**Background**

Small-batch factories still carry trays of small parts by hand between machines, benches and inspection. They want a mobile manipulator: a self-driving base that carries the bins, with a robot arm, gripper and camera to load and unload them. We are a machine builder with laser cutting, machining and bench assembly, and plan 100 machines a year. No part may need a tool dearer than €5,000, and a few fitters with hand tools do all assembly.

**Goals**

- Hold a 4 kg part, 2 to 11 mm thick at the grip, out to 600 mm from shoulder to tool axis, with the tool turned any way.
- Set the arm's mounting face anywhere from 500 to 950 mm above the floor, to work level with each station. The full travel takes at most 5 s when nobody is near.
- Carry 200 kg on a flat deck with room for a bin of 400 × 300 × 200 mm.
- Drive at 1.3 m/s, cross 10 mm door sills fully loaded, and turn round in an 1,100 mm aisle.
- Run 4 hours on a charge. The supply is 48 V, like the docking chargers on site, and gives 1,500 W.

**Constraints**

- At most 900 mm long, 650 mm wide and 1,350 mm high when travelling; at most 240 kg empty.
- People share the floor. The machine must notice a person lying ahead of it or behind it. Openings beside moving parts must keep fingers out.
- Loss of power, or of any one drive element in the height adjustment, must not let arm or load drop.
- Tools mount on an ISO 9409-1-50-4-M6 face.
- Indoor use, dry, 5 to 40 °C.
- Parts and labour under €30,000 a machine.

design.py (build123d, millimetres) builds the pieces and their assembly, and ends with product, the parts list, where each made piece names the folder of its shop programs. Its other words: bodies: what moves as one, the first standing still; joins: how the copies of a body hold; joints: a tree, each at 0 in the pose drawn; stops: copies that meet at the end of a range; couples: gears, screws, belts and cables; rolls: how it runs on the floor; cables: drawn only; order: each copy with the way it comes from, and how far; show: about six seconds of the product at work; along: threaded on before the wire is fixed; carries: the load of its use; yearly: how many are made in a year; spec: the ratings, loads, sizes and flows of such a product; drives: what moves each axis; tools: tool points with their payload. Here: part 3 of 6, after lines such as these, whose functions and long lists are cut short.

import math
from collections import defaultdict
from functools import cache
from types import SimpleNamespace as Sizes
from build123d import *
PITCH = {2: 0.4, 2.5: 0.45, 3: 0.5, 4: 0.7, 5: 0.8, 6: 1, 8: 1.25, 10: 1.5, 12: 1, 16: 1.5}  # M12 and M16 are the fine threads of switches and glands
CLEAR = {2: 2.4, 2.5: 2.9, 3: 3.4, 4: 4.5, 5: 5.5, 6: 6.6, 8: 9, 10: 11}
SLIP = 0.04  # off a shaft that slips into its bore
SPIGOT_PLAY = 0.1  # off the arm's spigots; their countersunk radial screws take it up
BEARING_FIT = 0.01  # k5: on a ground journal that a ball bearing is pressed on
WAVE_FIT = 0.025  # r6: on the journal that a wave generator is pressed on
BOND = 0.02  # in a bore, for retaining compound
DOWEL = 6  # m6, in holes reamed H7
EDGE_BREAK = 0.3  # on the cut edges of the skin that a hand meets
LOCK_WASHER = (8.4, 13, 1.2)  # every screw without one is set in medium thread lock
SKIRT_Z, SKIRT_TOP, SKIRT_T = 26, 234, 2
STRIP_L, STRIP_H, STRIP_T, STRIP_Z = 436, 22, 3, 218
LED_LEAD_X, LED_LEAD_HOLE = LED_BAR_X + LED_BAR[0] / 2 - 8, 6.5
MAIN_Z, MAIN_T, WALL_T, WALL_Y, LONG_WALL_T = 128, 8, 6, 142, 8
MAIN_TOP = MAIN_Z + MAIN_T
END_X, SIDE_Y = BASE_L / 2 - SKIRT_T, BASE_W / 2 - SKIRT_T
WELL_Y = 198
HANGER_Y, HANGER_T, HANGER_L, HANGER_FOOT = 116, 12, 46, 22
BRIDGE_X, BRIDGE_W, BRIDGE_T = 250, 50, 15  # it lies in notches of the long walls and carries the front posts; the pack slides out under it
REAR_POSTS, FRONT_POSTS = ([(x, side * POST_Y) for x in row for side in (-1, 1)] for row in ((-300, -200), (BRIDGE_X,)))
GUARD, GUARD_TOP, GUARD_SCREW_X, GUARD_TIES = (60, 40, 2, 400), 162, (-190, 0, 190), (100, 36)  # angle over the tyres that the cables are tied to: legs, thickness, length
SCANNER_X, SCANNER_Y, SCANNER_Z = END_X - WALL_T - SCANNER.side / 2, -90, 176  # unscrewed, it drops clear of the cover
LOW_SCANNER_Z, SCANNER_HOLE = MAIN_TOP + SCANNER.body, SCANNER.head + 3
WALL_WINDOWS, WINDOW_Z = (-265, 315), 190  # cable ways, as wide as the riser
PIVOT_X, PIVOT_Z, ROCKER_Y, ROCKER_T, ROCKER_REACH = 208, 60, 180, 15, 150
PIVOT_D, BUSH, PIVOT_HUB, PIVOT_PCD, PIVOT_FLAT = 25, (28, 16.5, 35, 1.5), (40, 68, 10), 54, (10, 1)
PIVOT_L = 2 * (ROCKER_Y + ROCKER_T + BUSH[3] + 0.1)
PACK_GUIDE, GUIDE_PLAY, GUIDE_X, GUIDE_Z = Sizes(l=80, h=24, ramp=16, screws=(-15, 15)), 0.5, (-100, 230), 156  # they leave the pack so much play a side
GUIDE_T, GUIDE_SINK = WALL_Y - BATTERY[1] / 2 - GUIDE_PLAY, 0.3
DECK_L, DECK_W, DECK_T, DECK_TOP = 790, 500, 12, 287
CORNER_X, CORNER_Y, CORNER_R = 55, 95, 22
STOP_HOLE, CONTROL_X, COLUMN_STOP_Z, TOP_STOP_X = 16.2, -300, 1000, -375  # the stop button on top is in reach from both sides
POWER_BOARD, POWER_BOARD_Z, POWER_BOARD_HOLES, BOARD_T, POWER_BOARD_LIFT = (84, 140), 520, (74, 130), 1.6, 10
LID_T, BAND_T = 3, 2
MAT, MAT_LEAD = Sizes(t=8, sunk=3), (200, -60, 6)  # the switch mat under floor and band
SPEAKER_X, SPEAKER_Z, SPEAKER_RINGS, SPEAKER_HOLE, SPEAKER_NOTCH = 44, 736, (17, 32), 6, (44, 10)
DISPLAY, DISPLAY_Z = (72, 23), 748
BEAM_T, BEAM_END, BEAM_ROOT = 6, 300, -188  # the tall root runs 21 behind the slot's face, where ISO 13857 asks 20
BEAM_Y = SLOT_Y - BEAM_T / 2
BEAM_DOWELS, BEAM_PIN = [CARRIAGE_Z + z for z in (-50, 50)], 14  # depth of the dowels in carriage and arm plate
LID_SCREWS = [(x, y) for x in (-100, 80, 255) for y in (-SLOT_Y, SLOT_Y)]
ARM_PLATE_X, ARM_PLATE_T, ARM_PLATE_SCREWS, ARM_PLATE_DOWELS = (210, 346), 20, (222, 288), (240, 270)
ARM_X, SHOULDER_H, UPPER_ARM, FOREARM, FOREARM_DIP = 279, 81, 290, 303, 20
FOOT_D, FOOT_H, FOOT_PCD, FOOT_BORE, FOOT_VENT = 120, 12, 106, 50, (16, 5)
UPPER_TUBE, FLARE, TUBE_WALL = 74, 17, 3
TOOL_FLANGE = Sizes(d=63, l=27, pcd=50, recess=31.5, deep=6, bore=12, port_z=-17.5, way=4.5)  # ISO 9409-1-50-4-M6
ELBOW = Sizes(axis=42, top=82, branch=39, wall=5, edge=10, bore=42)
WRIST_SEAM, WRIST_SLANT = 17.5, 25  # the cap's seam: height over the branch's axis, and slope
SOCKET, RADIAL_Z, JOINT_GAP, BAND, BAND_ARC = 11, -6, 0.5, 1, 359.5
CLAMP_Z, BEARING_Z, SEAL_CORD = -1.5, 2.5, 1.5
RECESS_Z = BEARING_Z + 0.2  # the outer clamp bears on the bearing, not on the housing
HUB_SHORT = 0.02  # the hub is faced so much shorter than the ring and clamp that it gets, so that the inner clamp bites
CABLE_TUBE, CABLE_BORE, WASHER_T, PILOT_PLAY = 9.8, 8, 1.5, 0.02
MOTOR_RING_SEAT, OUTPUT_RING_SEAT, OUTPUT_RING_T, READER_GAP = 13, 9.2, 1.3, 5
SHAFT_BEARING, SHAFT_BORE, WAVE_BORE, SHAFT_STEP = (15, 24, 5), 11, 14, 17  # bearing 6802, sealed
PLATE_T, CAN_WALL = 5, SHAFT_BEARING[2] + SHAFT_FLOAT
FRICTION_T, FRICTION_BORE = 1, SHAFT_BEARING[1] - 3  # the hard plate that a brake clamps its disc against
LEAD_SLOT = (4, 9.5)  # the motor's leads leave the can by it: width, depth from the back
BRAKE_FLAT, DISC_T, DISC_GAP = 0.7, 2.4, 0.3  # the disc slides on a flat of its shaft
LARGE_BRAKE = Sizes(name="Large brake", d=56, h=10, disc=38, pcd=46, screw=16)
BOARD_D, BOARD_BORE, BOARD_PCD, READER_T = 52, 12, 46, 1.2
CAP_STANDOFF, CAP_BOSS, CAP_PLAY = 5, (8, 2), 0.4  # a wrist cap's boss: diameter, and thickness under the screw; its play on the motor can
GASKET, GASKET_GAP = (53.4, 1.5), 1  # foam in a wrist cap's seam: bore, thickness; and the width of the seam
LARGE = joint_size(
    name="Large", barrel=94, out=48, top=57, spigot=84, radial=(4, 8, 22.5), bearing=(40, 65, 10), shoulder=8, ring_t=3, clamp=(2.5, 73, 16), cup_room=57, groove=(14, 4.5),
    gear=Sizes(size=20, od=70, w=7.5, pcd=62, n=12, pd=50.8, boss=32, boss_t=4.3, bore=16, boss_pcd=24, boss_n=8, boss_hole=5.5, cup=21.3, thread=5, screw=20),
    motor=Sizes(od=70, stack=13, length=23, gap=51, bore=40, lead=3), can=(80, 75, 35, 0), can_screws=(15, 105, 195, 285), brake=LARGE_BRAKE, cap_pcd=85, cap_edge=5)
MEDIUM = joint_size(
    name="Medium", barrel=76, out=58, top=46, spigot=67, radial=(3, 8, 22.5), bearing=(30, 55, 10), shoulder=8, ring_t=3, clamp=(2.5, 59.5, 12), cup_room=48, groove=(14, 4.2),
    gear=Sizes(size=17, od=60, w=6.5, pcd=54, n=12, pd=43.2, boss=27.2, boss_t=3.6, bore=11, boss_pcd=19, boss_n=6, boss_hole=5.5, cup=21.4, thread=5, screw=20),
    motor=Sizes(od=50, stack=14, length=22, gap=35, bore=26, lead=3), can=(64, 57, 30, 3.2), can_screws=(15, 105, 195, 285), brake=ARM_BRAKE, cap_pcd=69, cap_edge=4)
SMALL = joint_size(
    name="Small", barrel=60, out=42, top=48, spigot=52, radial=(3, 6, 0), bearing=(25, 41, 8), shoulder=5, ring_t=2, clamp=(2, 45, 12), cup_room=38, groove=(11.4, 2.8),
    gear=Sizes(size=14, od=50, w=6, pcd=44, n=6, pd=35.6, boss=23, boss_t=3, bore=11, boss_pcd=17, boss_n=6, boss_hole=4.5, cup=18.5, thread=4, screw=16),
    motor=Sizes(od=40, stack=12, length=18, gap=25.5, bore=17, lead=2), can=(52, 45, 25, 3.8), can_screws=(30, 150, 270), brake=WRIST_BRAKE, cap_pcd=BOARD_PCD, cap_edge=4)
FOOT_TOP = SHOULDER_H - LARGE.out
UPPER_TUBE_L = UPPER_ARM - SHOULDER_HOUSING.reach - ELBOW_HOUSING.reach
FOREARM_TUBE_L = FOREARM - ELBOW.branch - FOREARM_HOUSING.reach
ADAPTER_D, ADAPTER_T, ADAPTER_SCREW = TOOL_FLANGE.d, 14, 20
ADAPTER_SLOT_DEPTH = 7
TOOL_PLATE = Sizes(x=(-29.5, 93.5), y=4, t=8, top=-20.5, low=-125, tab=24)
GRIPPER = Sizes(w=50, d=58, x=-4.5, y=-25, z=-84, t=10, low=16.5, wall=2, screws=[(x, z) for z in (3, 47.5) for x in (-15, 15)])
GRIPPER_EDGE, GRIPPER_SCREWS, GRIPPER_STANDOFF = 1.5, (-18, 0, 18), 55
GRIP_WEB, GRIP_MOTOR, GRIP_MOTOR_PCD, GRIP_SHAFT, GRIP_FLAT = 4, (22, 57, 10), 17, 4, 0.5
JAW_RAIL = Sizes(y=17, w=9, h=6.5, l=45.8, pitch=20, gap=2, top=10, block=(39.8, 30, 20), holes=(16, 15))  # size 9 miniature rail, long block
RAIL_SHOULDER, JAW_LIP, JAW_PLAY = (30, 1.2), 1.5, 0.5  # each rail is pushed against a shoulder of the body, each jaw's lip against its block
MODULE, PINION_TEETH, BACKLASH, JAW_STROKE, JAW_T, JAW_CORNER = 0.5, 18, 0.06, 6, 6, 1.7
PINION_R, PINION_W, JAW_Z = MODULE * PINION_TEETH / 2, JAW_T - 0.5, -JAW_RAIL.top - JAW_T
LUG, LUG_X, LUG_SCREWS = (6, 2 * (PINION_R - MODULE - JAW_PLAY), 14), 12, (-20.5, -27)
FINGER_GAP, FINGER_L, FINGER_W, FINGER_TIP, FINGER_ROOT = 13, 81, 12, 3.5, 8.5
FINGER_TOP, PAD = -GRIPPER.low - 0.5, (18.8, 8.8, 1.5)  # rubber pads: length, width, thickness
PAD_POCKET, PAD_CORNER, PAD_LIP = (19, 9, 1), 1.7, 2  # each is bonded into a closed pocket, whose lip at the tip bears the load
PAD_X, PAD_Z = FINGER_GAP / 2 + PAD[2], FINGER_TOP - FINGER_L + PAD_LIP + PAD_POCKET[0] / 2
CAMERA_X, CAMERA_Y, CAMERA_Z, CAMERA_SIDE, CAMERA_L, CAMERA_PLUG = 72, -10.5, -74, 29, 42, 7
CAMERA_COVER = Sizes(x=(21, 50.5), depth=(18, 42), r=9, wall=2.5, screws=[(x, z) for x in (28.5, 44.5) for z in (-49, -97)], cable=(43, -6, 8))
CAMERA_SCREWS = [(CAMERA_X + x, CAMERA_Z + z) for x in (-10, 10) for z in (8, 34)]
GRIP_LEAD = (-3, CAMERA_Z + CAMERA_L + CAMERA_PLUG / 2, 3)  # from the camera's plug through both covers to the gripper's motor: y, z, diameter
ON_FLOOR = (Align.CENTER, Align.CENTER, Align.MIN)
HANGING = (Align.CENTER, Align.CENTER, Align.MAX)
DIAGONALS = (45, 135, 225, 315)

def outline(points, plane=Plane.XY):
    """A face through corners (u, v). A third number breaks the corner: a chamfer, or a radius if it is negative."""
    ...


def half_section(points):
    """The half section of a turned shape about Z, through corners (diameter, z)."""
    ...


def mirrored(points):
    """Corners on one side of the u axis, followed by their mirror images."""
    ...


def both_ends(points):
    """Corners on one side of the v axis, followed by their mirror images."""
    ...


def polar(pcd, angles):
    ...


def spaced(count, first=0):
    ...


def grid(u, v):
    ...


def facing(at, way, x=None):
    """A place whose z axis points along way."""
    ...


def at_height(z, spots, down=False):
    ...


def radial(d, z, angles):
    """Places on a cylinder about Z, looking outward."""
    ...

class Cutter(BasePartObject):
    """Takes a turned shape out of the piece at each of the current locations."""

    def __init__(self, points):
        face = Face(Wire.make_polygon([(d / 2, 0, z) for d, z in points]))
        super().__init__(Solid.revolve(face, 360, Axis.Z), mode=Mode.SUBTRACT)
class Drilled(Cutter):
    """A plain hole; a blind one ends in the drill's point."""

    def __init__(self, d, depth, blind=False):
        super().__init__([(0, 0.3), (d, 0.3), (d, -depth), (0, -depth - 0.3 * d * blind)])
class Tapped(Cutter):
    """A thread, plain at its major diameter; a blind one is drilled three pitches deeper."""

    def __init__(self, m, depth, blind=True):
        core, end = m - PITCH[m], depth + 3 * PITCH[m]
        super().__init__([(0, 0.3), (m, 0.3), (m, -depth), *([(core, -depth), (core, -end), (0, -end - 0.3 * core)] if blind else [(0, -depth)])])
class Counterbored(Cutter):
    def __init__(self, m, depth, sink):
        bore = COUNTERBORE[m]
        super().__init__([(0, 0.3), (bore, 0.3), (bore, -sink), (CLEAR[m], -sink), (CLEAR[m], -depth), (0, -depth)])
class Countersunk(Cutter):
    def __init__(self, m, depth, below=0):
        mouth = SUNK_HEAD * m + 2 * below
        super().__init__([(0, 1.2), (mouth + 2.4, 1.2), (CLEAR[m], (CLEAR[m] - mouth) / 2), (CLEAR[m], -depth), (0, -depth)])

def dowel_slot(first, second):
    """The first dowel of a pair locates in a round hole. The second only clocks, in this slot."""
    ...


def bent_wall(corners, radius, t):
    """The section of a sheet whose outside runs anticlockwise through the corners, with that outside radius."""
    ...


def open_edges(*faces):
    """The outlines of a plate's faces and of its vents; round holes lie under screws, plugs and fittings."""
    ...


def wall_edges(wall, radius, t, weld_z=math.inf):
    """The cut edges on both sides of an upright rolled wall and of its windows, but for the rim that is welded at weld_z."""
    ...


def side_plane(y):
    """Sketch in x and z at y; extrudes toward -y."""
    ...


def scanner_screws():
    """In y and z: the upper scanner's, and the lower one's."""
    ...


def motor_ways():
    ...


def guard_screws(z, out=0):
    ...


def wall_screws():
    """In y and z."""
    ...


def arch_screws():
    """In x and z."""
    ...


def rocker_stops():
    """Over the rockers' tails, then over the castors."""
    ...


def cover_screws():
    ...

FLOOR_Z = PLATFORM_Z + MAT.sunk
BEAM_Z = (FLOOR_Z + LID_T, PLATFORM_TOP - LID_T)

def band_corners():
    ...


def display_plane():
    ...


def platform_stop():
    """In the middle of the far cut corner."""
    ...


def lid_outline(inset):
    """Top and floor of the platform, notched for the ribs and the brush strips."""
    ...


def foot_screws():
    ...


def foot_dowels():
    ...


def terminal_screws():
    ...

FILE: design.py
@cache
def make_arm_plate():
    rear, front = ARM_PLATE_X
    with BuildPart() as plate:
        extrude(outline(mirrored([(front, DECK_W / 2 - CORNER_Y - 5), (BEAM_END, BEAM_Y), (rear, BEAM_Y)])), ARM_PLATE_T)
        with Locations((ARM_X, 0)):
            Hole(FOOT_BORE / 2)
        with Locations(*foot_screws()):
            Hole(CLEAR[8] / 2)
        with Locations(*at_height(0, terminal_screws(), down=True)):
            Tapped(4, 9)
        with Locations(*at_height(ARM_PLATE_T, foot_dowels())):
            Drilled(DOWEL, ARM_PLATE_T)
        with Locations(*[facing((x, side * BEAM_Y, ARM_PLATE_T / 2), (0, side, 0)) for x in ARM_PLATE_SCREWS for side in (-1, 1)]):
            Tapped(8, 17)
        with Locations(*[facing((x, side * BEAM_Y, ARM_PLATE_T / 2), (0, side, 0)) for x in ARM_PLATE_DOWELS for side in (-1, 1)]):
            Drilled(DOWEL, BEAM_PIN + 1, blind=True)
    return plate.part


@cache
def make_platform_band(edges_broken=True):
    with BuildPart() as band:
        extrude(Plane.XY.offset(FLOOR_Z) * bent_wall(band_corners(), CORNER_R, BAND_T), BEAM_Z[1] - FLOOR_Z)
        with BuildSketch(side_plane(-DECK_W / 2)):
            with Locations((SPEAKER_X, SPEAKER_Z)):
                Circle(SPEAKER_HOLE / 2)
                for radius in SPEAKER_RINGS:
                    with PolarLocations(radius, 10, 90):
                        Circle(SPEAKER_HOLE / 2)
        extrude(amount=2 * BAND_T, both=True, mode=Mode.SUBTRACT)
        with BuildSketch(display_plane()):
            RectangleRounded(*DISPLAY, 1.5)
        extrude(amount=2 * BAND_T, both=True, mode=Mode.SUBTRACT)
        with Locations(platform_stop()):
            Drilled(STOP_HOLE, BAND_T + 1)
        if edges_broken:
            grille = [edge for edge in band.edges().filter_by(GeomType.CIRCLE).group_by(Axis.Y)[0] if edge.is_closed]
            chamfer(wall_edges(band, CORNER_R, BAND_T, BEAM_Z[1]) + grille, EDGE_BREAK)
    return band.part


@cache
def make_platform_top():
    with BuildPart() as top:
        extrude(outline(lid_outline(0)), LID_T)
        with Locations((ARM_X, 0)):
            Hole(FOOT_BORE / 2)
        with Locations(*foot_screws()):
            Hole(CLEAR[8] / 2)
        with Locations(*foot_dowels()):
            Hole(DOWEL / 2 + 0.5)
        with Locations(*at_height(LID_T, LID_SCREWS)):
            Countersunk(3, LID_T)
        chamfer(open_edges(top.faces().sort_by(Axis.Z)[-1]), EDGE_BREAK)
    return top.part


@cache
def make_platform_floor():
    with BuildPart() as floor:
        extrude(outline(lid_outline(BAND_T + 0.5)), LID_T)
        with Locations((SPEAKER_X, -DECK_W / 2)):  # room for the loudspeaker's rim
            Box(SPEAKER_NOTCH[0], 2 * SPEAKER_NOTCH[1], LID_T, align=ON_FLOOR, mode=Mode.SUBTRACT)
        with Locations(MAT_LEAD[:2]):
            Hole(MAT_LEAD[2] / 2)
        with Locations(*at_height(0, LID_SCREWS, down=True)):
            Countersunk(3, LID_T)
    return floor.part


@cache
def make_switch_mat():
    """It covers the whole underside, the band's edge too, and is sensitive to its rim."""
    with BuildPart() as mat:
        extrude(outline(lid_outline(0)), -MAT.t)
        with Locations(*LID_SCREWS):
            Hole(4)
    return mat.part


@cache
def make_speaker():
    with BuildPart() as speaker:
        revolve(half_section([(0, -5), (20, -7), (68, 0), (73, 0), (73, -3), (45, -10), (29, -10), (29, -17), (0, -17)]), Axis.Z)
    return speaker.part


@cache
def make_display():
    """Panel display: its bezel stands in the window, its board lies behind the sheet."""
    with BuildPart() as display:
        with BuildSketch():
            RectangleRounded(DISPLAY[0] - 0.6, DISPLAY[1] - 0.6, 1.5)
            with Locations((DISPLAY[0] / 4 - 1, 0)):
                Rectangle(DISPLAY[0] / 2 - 4, DISPLAY[1] - 5, mode=Mode.SUBTRACT)
        extrude(amount=-BAND_T)
        with Locations((0, 0, -BAND_T)):
            Box(DISPLAY[0] + 6, DISPLAY[1] + 8, 4, align=HANGING)
    return display.part


@cache
def make_display_screen():
    with BuildPart() as screen:
        with Locations((DISPLAY[0] / 4 - 1, 0)):
            Box(DISPLAY[0] / 2 - 4, DISPLAY[1] - 5, BAND_T, align=HANGING)
    return screen.part


# ================================================================ arm: links
def radial_angles(j):
    return spaced(*j.radial[1:])


def radial_screws(j):
    """The screws that hold a spigot in its socket."""
    return radial(j.branch - 2 * BAND - 0.7, RADIAL_Z, radial_angles(j))


def cut_socket(j, band, mouth):
    """The socket for a joint's output flange or a tube, with the band's seat and the radial screws' holes."""
    seat = j.branch - 2 * BAND
    with Locations(mouth):
        Cutter([(0, 1), (j.spigot + 0.8, 1), (j.spigot + 0.8, 0), (j.spigot, -0.4), (j.spigot, -SOCKET), (0, -SOCKET)])
        Cutter([(seat, 1), (j.branch + 2, 1), (j.branch + 2, -band), (seat, -band)])
    with Locations(*[mouth * place for place in radial(seat, RADIAL_Z, radial_angles(j))]):
        Countersunk(j.radial[0], (seat - j.spigot) / 2 + 1, below=0.35)


def branch_mouth(reach, height):
    return Plane((reach, 0, height), (0, 1, 0), (1, 0, 0)).location


def cap_seam(j):
    """The plane in which a housing ends and its cap begins."""
    if j is SMALL:
        return Plane((0, 0, j.out + WRIST_SEAM), (0, 1, 0), (-math.sin(math.radians(WRIST_SLANT)), 0, math.cos(math.radians(WRIST_SLANT))))
    return Plane.XY.offset(j.rim)


def cable_slot(j):
    """From the middle of the branch to the room behind the motor: lowest and highest z."""
    return max(j.out - j.groove[0] / 2, j.plate_z + 1), j.out + j.spigot / 2 - 3.5


def cable_groove(j):
    """The cables' way past the motor can. It runs out at the rim, so that the can goes in with its leads."""
    wide, deep = j.groove
    with BuildSketch() as groove:
        with Locations((j.can[0] / 2 + deep - 5, 0)):
            RectangleRounded(10, wide, 2.2 if j is SMALL else 3.2)
    return groove.face()


def clamp_screws(j):
    _, pcd, count = j.clamp
    return polar(pcd, spaced(count, 180 / count))


def branch_pocket(j, end):
    """The cored hollow in a housing's branch; its floor follows the barrel."""
    with BuildPart() as pocket:
        with BuildSketch(Plane.YZ.offset(0.36 * j.barrel)):
            with Locations((0, j.out)):
                Circle(j.spigot / 2 - 3)
        extrude(amount=end - 0.36 * j.barrel)
        Cylinder(j.barrel / 2 - 0.5, 2 * j.rim, mode=Mode.SUBTRACT)
    return pocket.part


def make_housing(h):
    j = h.j
    with BuildPart() as housing:
        revolve(half_section([(0, JOINT_GAP), (j.barrel, JOINT_GAP), (j.barrel, j.rim + 2), (0, j.rim + 2)]), Axis.Z)
        with BuildSketch(Plane.YZ):
            with Locations((0, j.out)):
                Circle(j.branch / 2)
        extrude(amount=h.reach)
        split(bisect_by=cap_seam(j), keep=Keep.BOTTOM)
        recess, seat = j.spigot - 0.4, j.bearing[1]
        Cutter([(0, 0), (recess, 0), (recess, RECESS_Z), (seat + 0.8, RECESS_Z), (seat, RECESS_Z + 0.4), (seat, j.ring_z), (j.cup_room, j.ring_z), (j.cup_room, j.spline_z),
                (j.gear.od, j.spline_z), (j.gear.od, j.plate_z - 3), (j.can[0], j.plate_z - 3), (j.can[0], j.rim + 3), (0, j.rim + 3)])
        cut_socket(j, h.band, branch_mouth(h.reach, j.out))
        add(branch_pocket(j, h.reach), mode=Mode.SUBTRACT)
        low, top = cable_slot(j)
        with BuildSketch(Plane.YZ.offset(j.can[0] / 2 - 2)):
            with Locations((0, (low + top) / 2)):
                SlotOverall(top - low, j.groove[0] + 0.6, rotation=90)
        extrude(amount=(j.barrel - j.can[0]) / 2 + 4, mode=Mode.SUBTRACT)
        with Locations(*at_height(RECESS_Z, clamp_screws(j), down=True)):
            Tapped(j.clamp[0], 7.2)
        with Locations(*at_height(j.spline_z, polar(j.gear.pcd, spaced(j.gear.n)))):
            Tapped(3, 9)
        extrude(Plane.XY.offset(top - j.groove[0] / 2) * cable_groove(j), j.rim, mode=Mode.SUBTRACT)
        if j is not SMALL:
            with Locations(*at_height(j.rim, polar(j.cap_pcd, DIAGONALS))):
                Tapped(2.5, 6)
    return housing.part


def make_cap(j):
    top, wall = j.out + j.top, 2
    with BuildPart() as cap:
        revolve(half_section([(0, j.out), (j.barrel, j.out), (j.barrel, top, -j.cap_edge), (0, top)]), Axis.Z)
        if j is SMALL:  # its skirt fits round the motor can, which takes the knocks
            skirt, room, boss = j.can[0] + CAP_PLAY, j.barrel - 2 * wall, cap_screw_z(j) - CAP_BOSS[1]
            split(bisect_by=cap_seam(j).offset(GASKET_GAP), keep=Keep.TOP)
            revolve(half_section([(0, 0), (skirt, 0), (skirt, j.board_z - 4), (room, j.board_z - 2), (room, top - wall, wall - j.cap_edge), (0, top - wall)]), Axis.Z, mode=Mode.SUBTRACT)
            extrude(Plane.XY.offset(j.out) * cable_groove(j), j.board_z + BOARD_T + 2 - j.out, mode=Mode.SUBTRACT)
            with Locations(*at_height(boss, polar(j.cap_pcd, DIAGONALS))):
                Cylinder(CAP_BOSS[0] / 2, top - boss - 1, align=ON_FLOOR)
        else:
            split(bisect_by=cap_seam(j), keep=Keep.TOP)
            chamfer(cap.edges().group_by(Axis.Z)[0], 0.6)
            revolve(half_section([(0, 0), (j.can[0] - 2, 0), (j.can[0] - 2, top - wall, -2), (0, top - wall)]), Axis.Z, mode=Mode.SUBTRACT)
        with Locations(*at_height(top, polar(j.cap_pcd, DIAGONALS))):
            Cutter([(0, 1), (5.2, 1), (5.2, cap_screw_z(j) - top), (CLEAR[2.5], cap_screw_z(j) - top), (CLEAR[2.5], -12), (0, -12)])
    return cap.part


def cap_screw_z(j):
    return j.board_z + BOARD_T + CAP_STANDOFF + CAP_BOSS[1] if j is SMALL else j.rim + 3


@cache
def make_cap_gasket():
    """It lies on the slanted rim of a wrist joint's housing, and the cap squeezes it by a third."""
    j, (bore, t), stretch = SMALL, GASKET, 1 / math.cos(math.radians(WRIST_SLANT))
    with BuildPart() as gasket:
        with BuildSketch():
            Ellipse(j.barrel / 2 - 0.1, stretch * j.barrel / 2 - 0.1)
            Ellipse(bore / 2, stretch * bore / 2 + 0.3, mode=Mode.SUBTRACT)
            with Locations((0, 5 - stretch * (j.can[0] / 2 + j.groove[1]))):  # the leads pass here
                RectangleRounded(j.groove[0], 10, 3, mode=Mode.SUBTRACT)
        extrude(amount=t)
    return gasket.part


def elbow_mouth():
    return branch_mouth(ELBOW.branch, ELBOW.axis)

@cache
def make_elbow():
    """The forearm's end at the elbow; it plugs onto the output of J3."""
    j, room = MEDIUM, MEDIUM.branch - 2 * ELBOW.wall - 4
    with BuildPart() as elbow:
        revolve(half_section([(0, 0), (j.branch, 0), (j.branch, ELBOW.top, -ELBOW.edge), (0, ELBOW.top)]), Axis.Z)
        with BuildSketch(Plane.YZ):
            with Locations((0, ELBOW.axis)):
                Circle(SMALL.branch / 2)
        extrude(amount=ELBOW.branch)
        with Locations(elbow_mouth()):
            Cylinder((SMALL.spigot - SPIGOT_PLAY) / 2, SOCKET - 0.2, align=ON_FLOOR)
        chamfer(elbow.edges().group_by(Axis.X)[-1], 0.8)
        revolve(half_section([(0, 0), (room, 0), (room, ELBOW.top - ELBOW.wall, -6), (0, ELBOW.top - ELBOW.wall)]), Axis.Z, mode=Mode.SUBTRACT)
        with Locations(elbow_mouth() * Pos(0, 0, SOCKET)):
            Drilled(ELBOW.bore, ELBOW.branch + SOCKET)
        cut_socket(j, SOCKET, Rot(180, 0, 0))
        tube_end(SMALL, elbow_mouth() * Rot(180, 0, 0), ELBOW.bore)
    return elbow.part


@cache
def make_arm_foot():
    with BuildPart() as foot:
        revolve(half_section([(FOOT_BORE, 0, 0.5), (FOOT_D, 0, 0.5), (FOOT_D, FOOT_H, 0.5), (LARGE.branch, FOOT_H), (LARGE.branch, FOOT_TOP), (FOOT_BORE + 26, FOOT_TOP), (FOOT_BORE + 26, FOOT_H), (FOOT_BORE, FOOT_H)]), Axis.Z)
        cut_socket(LARGE, SOCKET, Pos(0, 0, FOOT_TOP))
        with BuildSketch(Plane.XZ):
            with Locations((0, FOOT_H + 1 + FOOT_VENT[1] / 2)):
                SlotOverall(*FOOT_VENT)
        extrude(amount=FOOT_D, mode=Mode.SUBTRACT)
        with Locations(*at_height(0, polar(FOOT_PCD, DIAGONALS), down=True)):
            Tapped(8, FOOT_H, blind=False)
        with Locations(*at_height(0, polar(FOOT_PCD, (0, 180)), down=True)):
            Drilled(DOWEL, FOOT_H)
    return foot.part


def tube_end(j, mouth, bore):
    with Locations(*[mouth * place for place in radial(j.spigot, RADIAL_Z, radial_angles(j))]):
        Tapped(j.radial[0], (j.spigot - bore) / 2 + 1, blind=False)


@cache
def make_upper_tube():
    length, plug, bore, neck = UPPER_TUBE_L, SOCKET - 0.2, UPPER_TUBE - 2 * TUBE_WALL, MEDIUM.spigot - 9
    with BuildPart() as tube:
        revolve(half_section([(bore, -plug, 0.5), (LARGE.spigot - SPIGOT_PLAY, -plug, 0.8), (LARGE.spigot - SPIGOT_PLAY, 0), (LARGE.branch, 0), (LARGE.branch, 2), (UPPER_TUBE, FLARE - 3, -14), (UPPER_TUBE, length),
                              (MEDIUM.spigot - SPIGOT_PLAY, length), (MEDIUM.spigot - SPIGOT_PLAY, length + plug, 0.8), (neck, length + plug, 0.5), (neck, length - 4), (bore, length - 12)]), Axis.Z)
        tube_end(LARGE, Pos(0, 0, 0), bore)
        tube_end(MEDIUM, Pos(0, 0, length) * Rot(180, 0, 0), neck)
    return tube.part


@cache
def make_forearm_tube():
    length, plug, bore, neck = FOREARM_TUBE_L, SOCKET - 0.2, SMALL.spigot, SMALL.spigot - 8
    with BuildPart() as tube:
        revolve(half_section([(bore, 0), (SMALL.branch, 0), (SMALL.branch, length), (bore - SPIGOT_PLAY, length), (bore - SPIGOT_PLAY, length + plug, 0.8), (neck, length + plug, 0.5), (neck, length - 4), (bore, length - 12)]), Axis.Z)
        cut_socket(SMALL, SOCKET, Rot(180, 0, 0))
        tube_end(SMALL, Pos(0, 0, length) * Rot(180, 0, 0), neck)
    return tube.part


def tool_ports():
    """The free-drive button in front, and the camera's socket behind."""
    return radial(TOOL_FLANGE.d, TOOL_FLANGE.port_z, (257, 90))


@cache
def make_tool_flange():
    f = TOOL_FLANGE
    with BuildPart() as flange:
        revolve(half_section([(f.bore, 0), (SMALL.branch, 0), (SMALL.branch, -SOCKET), (f.d, -SOCKET, 0.5), (f.d, -f.l, 0.8), (f.recess, -f.l, 0.5), (f.recess, f.deep - f.l), (f.bore, f.deep - f.l)]), Axis.Z)
        cut_socket(SMALL, SOCKET, Pos(0, 0, 0))
        with Locations(*at_height(-f.l, polar(f.pcd, DIAGONALS), down=True)):
            Tapped(6, 10)
        with Locations(*at_height(-f.l, polar(f.pcd, [0]), down=True)):
            Drilled(DOWEL, 7, blind=True)
        with Locations(*tool_ports()):
            Drilled(9, 10, blind=True)
            Drilled(f.way, f.d / 2 - 4)
    return flange.part


@cache
def make_port_insert():
    """A small button or socket that is bonded into the tool flange."""
    with BuildPart() as insert:
        revolve(half_section([(0, -9), (8.9, -9), (8.9, 0), (12, 0), (12, 1.2, 0.5), (7, 1.2), (7, 0.6), (0, 0.6)]), Axis.Z)
    return insert.part


def make_band(j, width, t):
    """A self-adhesive rubber strip that is wrapped round a seam."""
    seat = j.branch - 2 * BAND + SLIP
    with BuildPart() as band:
        revolve(half_section([(seat, 0.1 - width), (seat + 2 * t, 0.1 - width), (seat + 2 * t, -0.1), (seat, -0.1)]), Axis.Z, revolution_arc=BAND_ARC)
    return band.part


# ================================================================ arm: inside a joint
def boss_screws(j):
    return polar(j.gear.boss_pcd, spaced(j.gear.boss_n))


def roller_circle(j):
    return round((j.bearing[0] + j.bearing[1]) / 2 - 0.4, 1)


def seal_z():
    return (CLAMP_Z + BEARING_Z) / 2 - 0.1


def make_output_flange(j):
    back, hub, groove, dish, end = CLAMP_Z - JOINT_GAP, j.bearing[0], j.neck - 2, j.spigot - 24, j.hub_z - HUB_SHORT
    with BuildPart() as flange:
        revolve(half_section([(dish, -SOCKET, 0.5), (j.spigot - SPIGOT_PLAY, -SOCKET, 0.6), (j.spigot - SPIGOT_PLAY, back, 0.3), (j.neck, back), (j.neck, seal_z() - 1), (groove, seal_z() - 1), (groove, seal_z() + 1), (j.neck, seal_z() + 1),
                              (j.neck, BEARING_Z), (hub, BEARING_Z), (hub, end, 0.5), (j.gear.bore, end, 0.3), (j.gear.bore, 5 - SOCKET, 1.5), (dish, 5 - SOCKET)]), Axis.Z)
        with Locations(*at_height(end, boss_screws(j))):
            Tapped(j.gear.thread, j.gear.screw - 2 * j.ring_t - j.gear.boss_t - WASHER_T + 1.5 * PITCH[j.gear.thread])
        with Locations(*radial(j.spigot, RADIAL_Z, radial_angles(j))):
            Tapped(j.radial[0], 8.4)
    return flange.part


def make_outer_clamp(j):
    bore, relief, m = j.neck + 0.6, roller_circle(j) + 1.5, j.clamp[0]
    with BuildPart() as ring:
        revolve(half_section([(bore, CLAMP_Z, 0.5), (j.spigot - 0.6, CLAMP_Z), (j.spigot - 0.6, BEARING_Z, 0.3), (relief, BEARING_Z), (relief, BEARING_Z - 0.4), (bore, BEARING_Z - 0.4)]), Axis.Z)
        with Locations(*at_height(CLAMP_Z, clamp_screws(j), down=True)):
            Counterbored(m, BEARING_Z - CLAMP_Z, m)
    return ring.part


def make_inner_clamp(j):
    """Its spigot reaches into the bearing, so that only the rim that bears on the ring overhangs."""
    spigot = j.bearing[0] - SLIP
    with BuildPart() as ring:
        revolve(half_section([(j.gear.bore, j.hub_z), (spigot, j.hub_z, 0.3), (spigot, j.ring_z), (j.neck, j.ring_z), (j.neck, j.boss_z - 0.5), (j.gear.boss, j.boss_z), (j.gear.bore, j.boss_z)]), Axis.Z)
        with Locations(*boss_screws(j)):
            Hole(CLEAR[j.gear.thread] / 2)
    return ring.part


def washer_z(j):
    return j.boss_z + j.gear.boss_t


def make_cable_tube(j):
    """Centres and clamps the flexspline, guards the cable and brings the output's angle to the encoder."""
    pilot, low, top = j.gear.bore - PILOT_PLAY, washer_z(j), washer_z(j) + WASHER_T
    seat, shoulder = OUTPUT_RING_SEAT - SLIP, j.encoder_z - OUTPUT_RING_T
    with BuildPart() as tube:
        revolve(half_section([(CABLE_BORE, j.hub_z - 3, 0.3), (pilot, j.hub_z - 3, 0.3), (pilot, low), (j.gear.boss, low), (j.gear.boss, top), (CABLE_TUBE, top),
                              (CABLE_TUBE, shoulder), (seat, shoulder), (seat, j.encoder_z), (CABLE_BORE, j.encoder_z, 0.2)]), Axis.Z)
        with Locations(*boss_screws(j)):
            Hole(CLEAR[j.gear.thread] / 2)
    return tube.part


def make_front_plate(j):
    _, seat, width = SHAFT_BEARING
    outside, relief, top = j.can[0] - PILOT_PLAY, j.gear.pd + 2, j.front_z + width
    with BuildPart() as plate:
        revolve(half_section([(seat - 3, j.plate_z + 0.5), (relief, j.plate_z + 0.5), (relief, j.plate_z), (outside, j.plate_z, 0.4), (outside, j.can_z), (seat + 3, j.can_z), (seat + 3, top), (seat - BEARING_FIT, top, 0.3), (seat - BEARING_FIT, j.front_z), (seat - 3, j.front_z)]), Axis.Z)
        with Locations(*at_height(j.can_z, polar(j.gear.pcd, spaced(j.gear.n)))):
            Counterbored(3, PLATE_T, 3)
        with Locations(*at_height(j.can_z, polar(j.can[1], j.can_screws))):
            Tapped(2.5, PLATE_T, blind=False)
    return plate.part


def rotor_z(j):
    return j.stack_z - 2, j.stack_z + j.motor.stack + 2


def cut_brake_flat(low, top):
    with Locations((SHAFT_BEARING[0] / 2 - BRAKE_FLAT - SLIP / 2, 0, low)):
        Box(2 * BRAKE_FLAT, SHAFT_BEARING[0], top - low, align=(Align.MIN, Align.CENTER, Align.MIN), mode=Mode.SUBTRACT)


def brake_screws(brake):
    return polar(brake.pcd, spaced(3, 60))


def make_motor_shaft(j):
    """Bearings and wave generator are pressed on its ground journals, and the rotor is bonded."""
    bore, _, width = SHAFT_BEARING
    journal, wave, tail = bore + BEARING_FIT, WAVE_BORE + WAVE_FIT, bore - SLIP
    start, end, seat, shoulder = j.spline_z - 2, j.encoder_z - 1.7, j.motor.bore - SLIP, j.front_z + width
    low, top = rotor_z(j)
    front = [(seat, shoulder)] if j.motor.bore <= SHAFT_STEP else [(SHAFT_STEP, shoulder), (SHAFT_STEP, low), (seat, low, 0.5)]
    with BuildPart() as shaft:
        revolve(half_section([(SHAFT_BORE, start), (wave, start, 0.3), (wave, j.plate_z - 0.3), (journal, j.plate_z - 0.3), (journal, shoulder), *front, (seat, top), (j.motor.bore + 2, top), (j.motor.bore + 2, top + 1),
                              (SHAFT_STEP, top + 1), (SHAFT_STEP, j.rear_z), (journal, j.rear_z), (journal, j.rear_z + width), (tail, j.rear_z + width),
                              (tail, j.encoder_z - 3, 0.3), (MOTOR_RING_SEAT - SLIP, j.encoder_z - 3), (MOTOR_RING_SEAT - SLIP, end), (SHAFT_BORE, end)]), Axis.Z)
        cut_brake_flat(j.brake_z - 0.5, end)
    return shaft.part


def lead_slot_end(j):
    return j.motor.od / 2 - 0.5


def make_motor_can(j):
    seat = SHAFT_BEARING[1]
    outside, stator, room, shoulder = j.can[0] - SLIP, j.motor.od + 0.05, j.motor.od - 1.6, j.stack_z + j.motor.stack
    with BuildPart() as can:
        revolve(half_section([(stator, j.can_z, 0.4), (outside, j.can_z, 0.4), (outside, j.back_z, 0.4), (seat, j.back_z), (seat, j.rear_z, 0.3), (room, j.rear_z), (room, shoulder), (stator, shoulder)]), Axis.Z)
        with Locations(*at_height(j.back_z, polar(j.can[1], j.can_screws))):
            Counterbored(2.5, j.back_z - j.can_z, j.can[3]) if j.can[3] else Drilled(CLEAR[2.5], j.back_z - j.can_z)
        with Locations(*at_height(j.back_z, brake_screws(j.brake))):
            Tapped(2.5, CAN_WALL, blind=False)
        if j is not LARGE:  # there the board stands on the brake
            with Locations(*at_height(j.back_z, polar(BOARD_PCD, DIAGONALS))):
                Tapped(2.5, 5.8) if j is SMALL else Tapped(2.5, CAN_WALL, blind=False)
        with BuildSketch(Plane.XY.offset(j.back_z)):
            SlotCenterPoint((outside / 2 + 2, 0), (lead_slot_end(j), 0), LEAD_SLOT[0])
        extrude(amount=-LEAD_SLOT[1], mode=Mode.SUBTRACT)
    return can.part


def make_friction_plate(b):
    """The brake's counter face, clamped under it by its own screws. It also shuts the rear bearing in."""
    with BuildPart() as plate:
        Cylinder(b.d / 2, FRICTION_T, align=ON_FLOOR)
        Hole(FRICTION_BORE / 2)
        with Locations(*brake_screws(b)):
            Hole(CLEAR[2.5] / 2)
    return plate.part


@cache
def make_drive_board():
    with BuildPart() as board:
        with BuildSketch():
            Circle(BOARD_D / 2)
            Circle(BOARD_BORE / 2, mode=Mode.SUBTRACT)
            with Locations(*polar(BOARD_PCD, DIAGONALS)):
                Circle(1.35, mode=Mode.SUBTRACT)
            with Locations((BOARD_D / 2, 0)):
                Circle(5, mode=Mode.SUBTRACT)  # the leads come up here
        extrude(amount=BOARD_T)
    return board.part


# bought parts of a joint
@cache
def make_ball_ring(outer):
    """One ring of the shaft's ball bearing; the balls are drawn as a ridge on the inner one."""
    bore, outside, width = SHAFT_BEARING
    track, wall = (bore + 3.1, outside) if outer else (bore + 2.9, bore)
    with BuildPart() as ring:
        revolve(half_section([(track, 0), (wall, 0, 0.2), (wall, width, 0.2), (track, width), (track, width / 2 + 1.2), (track + 2.4, width / 2), (track, width / 2 - 1.2)]), Axis.Z)
    return ring.part


def make_roller_ring(j, outer):
    """One ring of the crossed roller bearing; the rollers are drawn as a ridge on the inner one."""
    bore, outside, width = j.bearing
    pitch, mid, half = roller_circle(j), BEARING_Z + width / 2, width / 4
    track, wall = (pitch + 0.1, outside) if outer else (pitch - 0.1, bore)
    with BuildPart() as ring:
        revolve(half_section([(track, BEARING_Z), (wall, BEARING_Z, 0.4), (wall, j.ring_z, 0.4), (track, j.ring_z), (track, mid + half), (track + 2 * half, mid), (track, mid - half)]), Axis.Z)
    return ring.part


def make_seal(j):
    with BuildPart() as seal:
        Torus((j.neck - 2 + SEAL_CORD) / 2, SEAL_CORD / 2)
    return seal.part


def make_circular_spline(j):
    with BuildPart() as ring:
        revolve(half_section([(j.gear.pd + 0.1, j.spline_z), (j.gear.od - PILOT_PLAY, j.spline_z, 0.5), (j.gear.od - PILOT_PLAY, j.plate_z, 0.5), (j.gear.pd + 0.1, j.plate_z)]), Axis.Z)
        with Locations(*polar(j.gear.pcd, spaced(j.gear.n))):
            Hole(1.75)
    return ring.part


def make_flexspline(j):
    g, wall, teeth = j.gear, 0.45, j.gear.pd - 0.2
    inside = teeth - 1.3
    with BuildPart() as cup:
        revolve(half_section([(g.bore, j.boss_z), (g.boss, j.boss_z), (g.boss, j.boss_z + 0.3), (inside - 1.8, j.boss_z + 0.3), (inside + 2 * wall, j.boss_z + 1.65), (inside + 2 * wall, j.spline_z - 0.5), (teeth, j.spline_z), (teeth, j.plate_z - 0.1),
                              (inside, j.plate_z - 0.1), (inside, j.boss_z + 1.85), (inside - 2.2, j.boss_z + 0.3 + wall), (g.boss, j.boss_z + 0.3 + wall), (g.boss, washer_z(j)), (g.bore, washer_z(j))]), Axis.Z)
        with Locations(*boss_screws(j)):
            Hole(g.boss_hole / 2)
    return cup.part


def make_wave_generator(j):
    outside, top = j.gear.pd - 1.6, j.plate_z - 0.3
    balls = 0.82 * j.gear.pd
    with BuildPart() as plug:
        revolve(half_section([(WAVE_BORE, j.spline_z - 2), (WAVE_BORE + 6, j.spline_z - 2), (WAVE_BORE + 6, j.spline_z), (outside, j.spline_z), (outside, top), (balls + 2, top), (balls + 2, top - 2), (balls - 2, top - 2), (balls - 2, top), (WAVE_BORE, top)]), Axis.Z)
    return plug.part


def make_stator(j):
    m, low, top = j.motor, j.stack_z, j.stack_z + j.motor.stack
    outer, inner, end = m.od - 3.2, m.gap + 2.6, j.coil_z + m.length
    with BuildPart() as stator:
        revolve(half_section([(m.gap, low), (inner, low), (inner, j.coil_z, 1), (outer, j.coil_z, 1), (outer, low), (m.od, low), (m.od, top), (outer, top), (outer, end, 1), (inner, end, 1), (inner, top), (m.gap, top)]), Axis.Z)
        with Locations((0, 0, (low + top) / 2)):
            with PolarLocations(m.gap / 2, 12):
                Box(2, 1.2, m.stack, mode=Mode.SUBTRACT)  # slot mouths
    return stator.part


def make_rotor(j):
    low, top = rotor_z(j)
    outside = j.motor.gap - 1
    with BuildPart() as rotor:
        revolve(half_section([(j.motor.bore, low), (outside, low), (outside, top), (j.motor.bore, top)]), Axis.Z)
    return rotor.part


def make_brake(b):
    """Coil, springs and armature in one ring; the disc runs in the recess below"""
    with BuildPart() as brake:
        revolve(half_section([(b.disc + 1, 0), (b.d, 0), (b.d, b.h, 0.4), (16, b.h), (16, DISC_T + 2 * DISC_GAP), (b.disc + 1, DISC_T + 2 * DISC_GAP)]), Axis.Z)
        with Locations(*brake_screws(b)):
            Hole(CLEAR[2.5] / 2)
        if b is LARGE_BRAKE:
            with Locations(*at_height(b.h, polar(BOARD_PCD, DIAGONALS))):
                Drilled(2.5, 6)
    return brake.part


def make_brake_disc(b):
    with BuildPart() as disc:
        Cylinder(b.disc / 2, DISC_T, align=ON_FLOOR)
        with BuildSketch():
            Circle(SHAFT_BEARING[0] / 2)
            split(bisect_by=Plane.YZ.offset(SHAFT_BEARING[0] / 2 - BRAKE_FLAT), keep=Keep.BOTTOM)
        extrude(amount=DISC_T, mode=Mode.SUBTRACT)
    return disc.part


@cache
def make_grease_seal():
    """V-ring on the cable tube. Its lip runs on the wave generator's hub, z = 0, and keeps the grease out of the hollow shaft."""
    bore, lip = 9.2, 0.3  # both are drawn as far as they press
    with BuildPart() as seal:
        revolve(half_section([(bore, -5), (14, -5), (14, -2.2), (12, -1.9), (16, -0.5), (16, lip), (15, lip), (bore, -1.7)]), Axis.Z)
    return seal.part


@cache
def make_motor_ring():
    """The motor's encoder ring; it reaches round the output's. Its top is z = 0."""
    with BuildPart() as ring:
        revolve(half_section([(MOTOR_RING_SEAT, -3), (29, -3), (29, 0), (22, 0), (22, -1.7), (MOTOR_RING_SEAT, -1.7)]), Axis.Z)
    return ring.part


# ================================================================ gripper and camera
def adapter_screws():
    return [(side * ADAPTER_SCREW, TOOL_PLATE.y + TOOL_PLATE.t / 2) for side in (-1, 1)]


@cache
def adapter_slot():
    """The spigot locates the adapter, and the flange's pin clocks it."""
    return dowel_slot((0, 0), (TOOL_FLANGE.pcd / 2, 0))


def make_tool_adapter():
    f = TOOL_FLANGE
    with BuildPart() as adapter:
        revolve(half_section([(f.bore, -ADAPTER_T, 0.5), (ADAPTER_D, -ADAPTER_T, 0.5), (ADAPTER_D, 0, 0.5), (f.recess - SLIP, 0), (f.recess - SLIP, f.deep - 2, 0.6), (f.bore, f.deep - 2, 0.5)]), Axis.Z)
        with Locations(*polar(f.pcd, DIAGONALS)):
            Drilled(CLEAR[6], ADAPTER_T)
        extrude(adapter_slot(), ADAPTER_SLOT_DEPTH, dir=(0, 0, -1), mode=Mode.SUBTRACT)
        with Locations(*adapter_screws()):
            Counterbored(4, ADAPTER_T, 6)
    return adapter.part


def gripper_screws():
    return [(GRIPPER.x + x, GRIPPER.z + GRIPPER.t / 2) for x in GRIPPER_SCREWS]


def gripper_standoffs():
    return [(GRIPPER.x + x, GRIPPER.z + z) for x, z in GRIPPER.screws[2:]]


@cache
def make_tool_plate():
    """Drawn in x and z, with its front on top."""
    p = TOOL_PLATE
    left, right = p.x
    with BuildPart() as plate:
        extrude(outline([(left, p.low, -3), (right, p.low, -3), (right, p.top, -3), (p.tab + 2, p.top), (p.tab + 2, -ADAPTER_T), (-p.tab - 2, -ADAPTER_T), (left, p.top)]), p.t)
        with Locations(*at_height(p.t, gripper_standoffs() + CAMERA_COVER.screws)):
            Tapped(3, p.t, blind=False)
        with Locations(*at_height(p.t, gripper_screws())):
            Drilled(CLEAR[4], p.t)
        with Locations(*at_height(0, CAMERA_SCREWS, down=True)):
            Countersunk(3, p.t)
        with Locations(*[facing((x, -ADAPTER_T, p.t / 2), (0, 1, 0)) for x, _ in adapter_screws()]):
            Tapped(4, 9.5)
    return plate.part


def grip_motor_screws():
    return at_height(-RAIL_SHOULDER[1], polar(GRIP_MOTOR_PCD, (0, 180)), down=True)


def cut_lead_notch(x, y_zero=0, z_zero=0):
    """The way for the gripper's lead through a cover's wall at x, open toward the tool plate."""
    y, z, d = GRIP_LEAD
    with Locations((x, y - d / 2 - 0.5 - y_zero, z - z_zero)):
        Box(2 * CAMERA_COVER.wall, TOOL_PLATE.y - y + d, d + 1, align=(Align.CENTER, Align.MIN, Align.CENTER), mode=Mode.SUBTRACT)


def jaw_rail_screws():
    return grid(JAW_RAIL.pitch, 2 * JAW_RAIL.y)


@cache
def make_gripper_body():
    """It carries the motor above and the rails below, on both sides of a raised shoulder; its end walls stop the jaws."""
    g, (long, high) = GRIPPER, RAIL_SHOULDER
    with BuildPart() as body:
        extrude(outline(both_ends([(g.w / 2 - g.wall, 0), (g.w / 2 - g.wall, -g.low), (g.w / 2, -g.low), (g.w / 2, g.t)]), Plane.XZ), g.d / 2, both=True)
        Box(long, 2 * JAW_RAIL.y - JAW_RAIL.w, high, align=HANGING)
        with Locations((0, 0, g.t)):
            Drilled(GRIP_MOTOR[0] + 1, g.t - GRIP_WEB)
            Drilled(GRIP_MOTOR[2], g.t + high)
        with Locations(*grip_motor_screws()):
            Drilled(CLEAR[2.5], GRIP_WEB + high)
        with Locations(*at_height(g.t, jaw_rail_screws())):
            Drilled(CLEAR[4], g.t)
        with Locations(*[facing((x, g.d / 2, g.t / 2), (0, 1, 0)) for x in GRIPPER_SCREWS]):
            Tapped(4, 9.5)
        with Locations(*[facing((x, -g.d / 2, z), (0, -1, 0)) for x, z in g.screws[:2]]):
            Tapped(3, 9)
    return body.part


@cache
def make_gripper_cover():
    g, top = GRIPPER, TOOL_PLATE.top - GRIPPER.z
    front = -g.d / 2 - g.wall
    with BuildPart() as cover:
        extrude(outline(both_ends([(g.w / 2, front, GRIPPER_EDGE), (g.w / 2, g.d / 2)]), Plane.XY.offset(-g.low)), top + g.low)
        with Locations((0, 0, -g.low)):
            Box(g.w, g.d, g.low + g.t + 0.2, align=ON_FLOOR, mode=Mode.SUBTRACT)
            Box(g.w - 2 * g.wall, g.d, g.low + top - g.wall, align=ON_FLOOR, mode=Mode.SUBTRACT)
        cut_lead_notch((g.w - g.wall) / 2, g.y, g.z)
        with Locations(*[facing((x, front, z), (0, -1, 0)) for x, z in g.screws[2:]]):
            Cylinder(3.5, g.wall + g.d - GRIPPER_STANDOFF, align=HANGING)
        with Locations(*[facing((x, front, z), (0, -1, 0)) for x, z in g.screws]):
            Drilled(CLEAR[3], g.wall + g.d - GRIPPER_STANDOFF)
    return cover.part


def jaw_rail_section(play):
    w, h = JAW_RAIL.w / 2 + play, JAW_RAIL.h
    return outline(both_ends([(w, -play), (w, 0.55 * h), (w - 0.8, 0.68 * h), (w, 0.8 * h), (w, h + play)]), Plane.YZ)


@cache
def make_jaw_rail():
    with BuildPart() as rail:
        extrude(jaw_rail_section(0), JAW_RAIL.l / 2, both=True)
        with GridLocations(JAW_RAIL.pitch, 1, 2, 1):
            Hole(2)
    return rail.part


@cache
def make_jaw_block():
    r = JAW_RAIL
    over_caps, steel, wide = r.block
    with BuildPart() as block:
        with Locations((0, 0, r.gap)):
            Box(steel, wide, r.top - r.gap, align=ON_FLOOR)
            Box(over_caps, wide - 0.5, r.top - r.gap - 0.3, align=ON_FLOOR)
        extrude(jaw_rail_section(0.04), over_caps, both=True, mode=Mode.SUBTRACT)
        with Locations(*at_height(r.top, grid(*r.holes))):
            Drilled(3, 4)
    return block.part


def rack_gaps():
    return [k * math.pi * MODULE for k in range(-4, 6)]


def jaw_outline():
    """A rack along its rail and a foot across the middle, as the jaw stands open."""
    end, side, tips, foot = GRIPPER.w / 2 - GRIPPER.wall, GRIPPER.d / 2 - JAW_PLAY, PINION_R - MODULE, LUG_X + LUG[0]
    return [(JAW_STROKE - end, tips), (LUG_X, tips, -JAW_CORNER), (LUG_X, -LUG[1] / 2), (foot, -LUG[1] / 2), (foot, tips, -JAW_CORNER), (end, tips), (end, side, 8), (JAW_STROKE - end, side, 8)]


def jaw_screws():
    return [(JAW_STROKE / 2 + x, JAW_RAIL.y + y) for x, y in grid(*JAW_RAIL.holes)]


@cache
def make_jaw():
    slope = math.tan(math.radians(20))
    half = math.pi * MODULE / 4 + BACKLASH / 2
    gap = [(half + 1.2 * MODULE * slope, PINION_R - 1.2 * MODULE), (half - 1.25 * MODULE * slope, PINION_R + 1.25 * MODULE)]
    with BuildPart() as jaw:
        extrude(Plane.XY.offset(JAW_Z) * outline(jaw_outline()), JAW_T + JAW_LIP)
        with Locations((0, JAW_RAIL.y + JAW_RAIL.block[2] / 2, JAW_Z + JAW_T)):  # the block's seat, which leaves the lip
            Box(GRIPPER.w, GRIPPER.d, JAW_LIP, align=(Align.CENTER, Align.MAX, Align.MIN), mode=Mode.SUBTRACT)
        with Locations((LUG_X + LUG[0] / 2, 0, JAW_Z)):
            Box(*LUG, align=HANGING)
        extrude([Pos(x, 0, JAW_Z) * outline(both_ends(gap)) for x in rack_gaps()], JAW_T, mode=Mode.SUBTRACT)
        with Locations(*at_height(JAW_Z, jaw_screws(), down=True)):
            Counterbored(3, JAW_T, 3)
        with Locations(*[facing((LUG_X + LUG[0], 0, z), (1, 0, 0)) for z in LUG_SCREWS]):
            Drilled(CLEAR[3], LUG[0])
    return jaw.part


def tooth_outline():
    """Involute teeth, 20 degrees, with a tooth on +x."""
    pressure = math.radians(20)
    base, root, tip = PINION_R * math.cos(pressure), PINION_R - 1.25 * MODULE, PINION_R + MODULE
    involute = lambda r: math.tan(a := math.acos(min(base / r, 1))) - a
    half = lambda r: (math.pi * MODULE / 2 - BACKLASH) / (2 * PINION_R) + involute(PINION_R) - involute(r)
    flank = [(r, half(r)) for r in (root, base, (base + PINION_R) / 2 + 0.05, PINION_R + MODULE / 3, tip)]
    tooth = [(r, -a) for r, a in flank] + flank[::-1]
    return [(r * math.cos(a + turn), r * math.sin(a + turn)) for turn in map(math.radians, spaced(PINION_TEETH)) for r, a in tooth]


@cache
def make_pinion():
    with BuildPart() as pinion:
        extrude(outline(tooth_outline()), PINION_W)
        with BuildSketch():  # for the motor's flatted shaft
            Circle(GRIP_SHAFT / 2 + BOND)
            split(bisect_by=Plane.YZ.offset(GRIP_SHAFT / 2 - GRIP_FLAT + BOND), keep=Keep.BOTTOM)
        extrude(amount=PINION_W, mode=Mode.SUBTRACT)
    return pinion.part


def finger_outline():
    """The tip is set back, so that only its pad touches the work."""
    inner, face, knee, tip = FINGER_GAP / 2, PAD_X - PAD_POCKET[2], JAW_Z - LUG[2] - 2.5, FINGER_TOP - FINGER_L
    flat = tip + PAD_POCKET[0] + 2 * PAD_LIP
    return [(inner, FINGER_TOP), (LUG_X, FINGER_TOP), (LUG_X, knee, -2.2), (inner + FINGER_ROOT, knee), (inner + FINGER_ROOT, knee - 7), (face + FINGER_TIP, tip, -1), (face, tip, -1),
            (face, flat, -10), (inner, flat + 9)]


@cache
def make_finger():
    """Drawn in x and z, lying on its side."""
    with BuildPart() as finger:
        extrude(outline(finger_outline()), FINGER_W)
        with BuildSketch(Plane((PAD_X, PAD_Z, FINGER_W / 2), (0, 1, 0), (-1, 0, 0))):
            RectangleRounded(*PAD_POCKET[:2], PAD_CORNER)
        extrude(amount=PAD[2], mode=Mode.SUBTRACT)
        with Locations(*[facing((LUG_X, z, FINGER_W / 2), (1, 0, 0)) for z in LUG_SCREWS]):
            Tapped(3, LUG_X - FINGER_GAP / 2, blind=False)
    return finger.part


@cache
def make_finger_pad():
    with BuildPart() as pad:
        with BuildSketch():
            RectangleRounded(*PAD[:2], PAD_CORNER)
        extrude(amount=PAD[2])
    return pad.part


@cache
def make_grip_motor():
    d, length, pilot = GRIP_MOTOR
    with BuildPart() as motor:
        revolve(half_section([(GRIP_SHAFT + 0.1, -2), (pilot - SLIP, -2), (pilot - SLIP, 0), (d, 0), (d, length, 0.5), (0, length), (0, 10), (GRIP_SHAFT + 0.1, 10)]), Axis.Z)
        with Locations(*at_height(0, polar(GRIP_MOTOR_PCD, (0, 180)), down=True)):
            Drilled(2.5, 6)
    return motor.part


@cache
def make_grip_motor_shaft():
    end = JAW_Z + 0.2 - GRIP_WEB
    with BuildPart() as shaft:
        revolve(half_section([(0, end), (GRIP_SHAFT, end, 0.3), (GRIP_SHAFT, 9.9), (0, 9.9)]), Axis.Z)
        with Locations((GRIP_SHAFT / 2 - GRIP_FLAT, 0, end)):
            Box(GRIP_FLAT, GRIP_SHAFT, PINION_W, align=(Align.MIN, Align.CENTER, Align.MIN), mode=Mode.SUBTRACT)
    return shaft.part


@cache
def make_camera():
    with BuildPart() as camera:
        Box(CAMERA_SIDE, CAMERA_SIDE, CAMERA_L, align=ON_FLOOR)
        revolve(half_section([(0, 0), (25, 0), (25, -5), (28, -5), (28, -46, 0.5), (22, -46), (20, -43), (0, -43)]), Axis.Z)
        x, y, d = CAMERA_COVER.cable
        with Locations(((x - CAMERA_X) / 2, y - CAMERA_Y, CAMERA_L)):  # its flat angled plug
            Box(CAMERA_X - x + d + 2, d + 2, CAMERA_PLUG, align=ON_FLOOR)
        with Locations(*[facing((x - CAMERA_X, CAMERA_SIDE / 2, z - CAMERA_Z), (0, 1, 0)) for x, z in CAMERA_SCREWS]):
            Drilled(3, 5)
    return camera.part


@cache
def make_camera_cover():
    c, p = CAMERA_COVER, TOOL_PLATE
    (left, step), right, (shallow, deep) = c.x, p.x[1], [p.y - d for d in c.depth]
    with BuildPart() as cover:
        extrude(outline([(left, p.y), (left, shallow), (step, shallow), (step, deep, -c.r), (right, deep, -c.r), (right, p.y)], Plane.XY.offset(p.low)), p.top - p.low)
        room = [(left + c.wall, p.y + 1), (left + c.wall, shallow + c.wall), (step + c.wall, shallow + c.wall), (step + c.wall, deep + c.wall, c.wall - c.r), (right - c.wall, deep + c.wall, c.wall - c.r), (right - c.wall, p.y + 1)]
        extrude(outline(room, Plane.XY.offset(p.low + c.wall)), p.top - p.low - 2 * c.wall, mode=Mode.SUBTRACT)
        with Locations(*[facing((x, shallow, z), (0, -1, 0)) for x, z in c.screws]):
            Cylinder(4.5, c.depth[0], align=HANGING)
            Counterbored(3, c.depth[0], c.depth[0] - 12)
        with Locations(facing((CAMERA_X, CAMERA_Y, p.low), (0, 0, -1))):
            Drilled(26, c.wall + 1)
        with Locations((*c.cable[:2], p.top)):
            Drilled(c.cable[2] + 2, c.wall + 1)
        cut_lead_notch(left + c.wall / 2)
    return cover.part


# ================================================================ where every copy goes, and in which order
UP, DOWN, AHEAD, ASTERN, LEFT, RIGHT = (0, 0, 1), (0, 0, -1), (1, 0, 0), (-1, 0, 0), (0, 1, 0), (0, -1, 0)
TURNED = Rot(0, 0, 180)
FLIPPED = Rot(180, 0, 0)
UPPER_SCANNER, LOW_SCANNER = Pos(SCANNER_X, SCANNER_Y, SCANNER_Z), Pos(SCANNER_X, 0, LOW_SCANNER_Z) * FLIPPED
PLACES, BODIES = defaultdict(list), defaultdict(list, base=[])
JOINS, JOINTS, COUPLES, DRIVES, STOPS, WHEELS = [], [], [], [], [], []


def put(piece, place=Location(), body="base"):
    """Sets one more copy of a piece, and gives its name."""
    PLACES[piece].append(place)
    BODIES[body].append(name := f"{piece}-{len(PLACES[piece])}")
    return name


def point(place, at=(0, 0, 0)):
    return [round(v, 3) for v in (place * Pos(*at)).position]


def way(place, along=UP):
    return [round(v, 5) for v in (place * Pos(*along)).position - place.position]


def step(names, comes_from=None, travel=200):
    names = [names] if isinstance(names, str) else names
    return [{"put": names, "from": list(comes_from), "travel": travel} if comes_from else {"put": names}]


def wound(name):
    """Bands are wrapped on; an O-ring is rolled into its groove and the belt is looped over its pulleys"""
    return [{"put": [name], "in_place": "wound"}]


def group(name, steps, comes_from, travel=200):
    return [{"group": name, "steps": steps}, *step("@" + name, comes_from, travel)]


def fit(piece, places, body="base", travel=200):
    """Copies that come in along their own z axes, as screws do; parallel ones go in one step."""
    batches = defaultdict(list)
    for place in places:
        batches[tuple(way(place))].append(put(piece, place, body))
    return [s for comes_from, names in batches.items() for s in step(names, comes_from, travel)]


def on(frame, places):
    return [frame * place for place in places]


def join(kind, first, *others):
    JOINS.extend([first, other, kind] for other in others)


def hinge(name, fixed, moves, frame, axis=UP, **more):
    JOINTS.append({"name": name, "type": "hinge", "on": fixed, "moves": moves, "at": point(frame), "axis": way(frame, axis), **more})


def across(x, z=0):
    """For pieces drawn in y and z: their underside at x, their top toward the front."""
    return Plane.YZ.offset(x).location * Pos(0, z)


def along(y, z=0):
    """For pieces drawn in x and z: their underside at y, their top toward -y."""
    return side_plane(y).location * Pos(0, z)


def fit_grommets(piece, host, places):
    grommets = [put(piece, place) for place in places]
    join("press", host, *grommets)
    return [s for name, place in zip(grommets, places) for s in step(name, way(place), 20)]


def fit_locked(screw, places, body="base"):
    """Screws on serrated washers."""
    return fit("Lock washer", places, body) + fit(screw, [place * Pos(0, 0, LOCK_WASHER[2]) for place in places], body)

def fit_frame():
    main, bridge = put("Main plate", Pos(0, 0, MAIN_Z)), put("Bridge", Pos(0, 0, SKIRT_TOP - BRIDGE_T))
    seats = [along(y) for y in (-WALL_Y, WALL_Y + LONG_WALL_T)]
    walls = [put("Long wall", seat) for seat in seats]
    hangers = [put("Hanger", turn * along(-HANGER_Y, PIVOT_Z) * Pos(x, 0)) for turn in (Rot(), TURNED) for x in (-PIVOT_X, PIVOT_X)]
    rear, front = [put("Rear deck post", Pos(x, y, MAIN_TOP)) for x, y in REAR_POSTS], [put("Front deck post", Pos(x, y, SKIRT_TOP)) for x, y in FRONT_POSTS]
    join("weld", main, *walls, *hangers, *rear)  # MAG fillet welds; tabs and spigots place them
    join("weld", bridge, *walls, *front)  # the posts are plug-welded from below, so the top cover lies flat round them
    steps = step(main, None) + step(rear, UP) + step(walls, UP) + step(hangers, DOWN) + step(bridge, UP) + step(front, UP)
    for wall, side in zip(walls, (-1, 1)):
        steps += fit_grommets("Large grommet", wall, [facing((x, side * (WALL_Y + LONG_WALL_T), WINDOW_Z), (0, side, 0)) for x in WALL_WINDOWS])
        guides = [facing((x, side * WALL_Y, GUIDE_Z), (0, -side, 0), AHEAD) for x in GUIDE_X]
        steps += fit("Pack guide", guides, travel=60) + fit("Countersunk screw M4x10", [guide * Pos(x, 0, GUIDE_T - GUIDE_SINK) for guide in guides for x in PACK_GUIDE.screws], travel=60)
    pillars = [put("Cover pillar", Pos(x, y, MAIN_TOP)) for x, y in cover_screws()]
    steps += step(pillars, UP) + fit("Cap screw M6x20", at_height(MAIN_Z, cover_screws(), down=True))
    steps += fit("Rocker stop", at_height(MAIN_Z, rocker_stops(), down=True))
    for turn in (Rot(), TURNED):
        guard = put("Wheel guard", turn * Pos(0, -WELL_Y, GUARD_TOP) * FLIPPED)
        steps += step(guard, way(turn, RIGHT)) + fit_grommets("Motor grommet", guard, on(turn, at_height(GUARD_TOP, [(x, y) for x, y in motor_ways() if y < 0])))
    return steps + fit("Button screw M4x8", guard_screws(MAIN_Z + MAIN_T / 2, GUARD[2]))


def fit_pivots():
    steps = step([put("Pivot shaft", along(PIVOT_L / 2, PIVOT_Z) * Pos(x, 0)) for x in (-PIVOT_X, PIVOT_X)], RIGHT, 420)
    return steps + fit("Set screw M6x10", at_height(PIVOT_Z - PIVOT_D / 2 + PIVOT_FLAT[1] - 10, grid(2 * PIVOT_X, 2 * HANGER_Y + HANGER_T), down=True), travel=30)


def fit_walls(turn):
    end, side = turn * across(END_X - WALL_T), turn * along(WALL_T - SIDE_Y)
    steps = step([put("Laser scanner", turn * place) for place in (UPPER_SCANNER, LOW_SCANNER)], way(end))
    steps += fit("End wall", [end]) + fit("Countersunk screw M4x12", on(end, at_height(WALL_T, sum(scanner_screws(), wall_screws()))))
    arch = put("Side arch", side)
    steps += step(arch, way(side)) + fit("Countersunk screw M4x12", on(side, at_height(WALL_T, arch_screws())))
    return steps + fit_grommets("Small grommet", arch, on(side, at_height(0, both_ends([(LED_LEAD_X, STRIP_Z)]), down=True)))
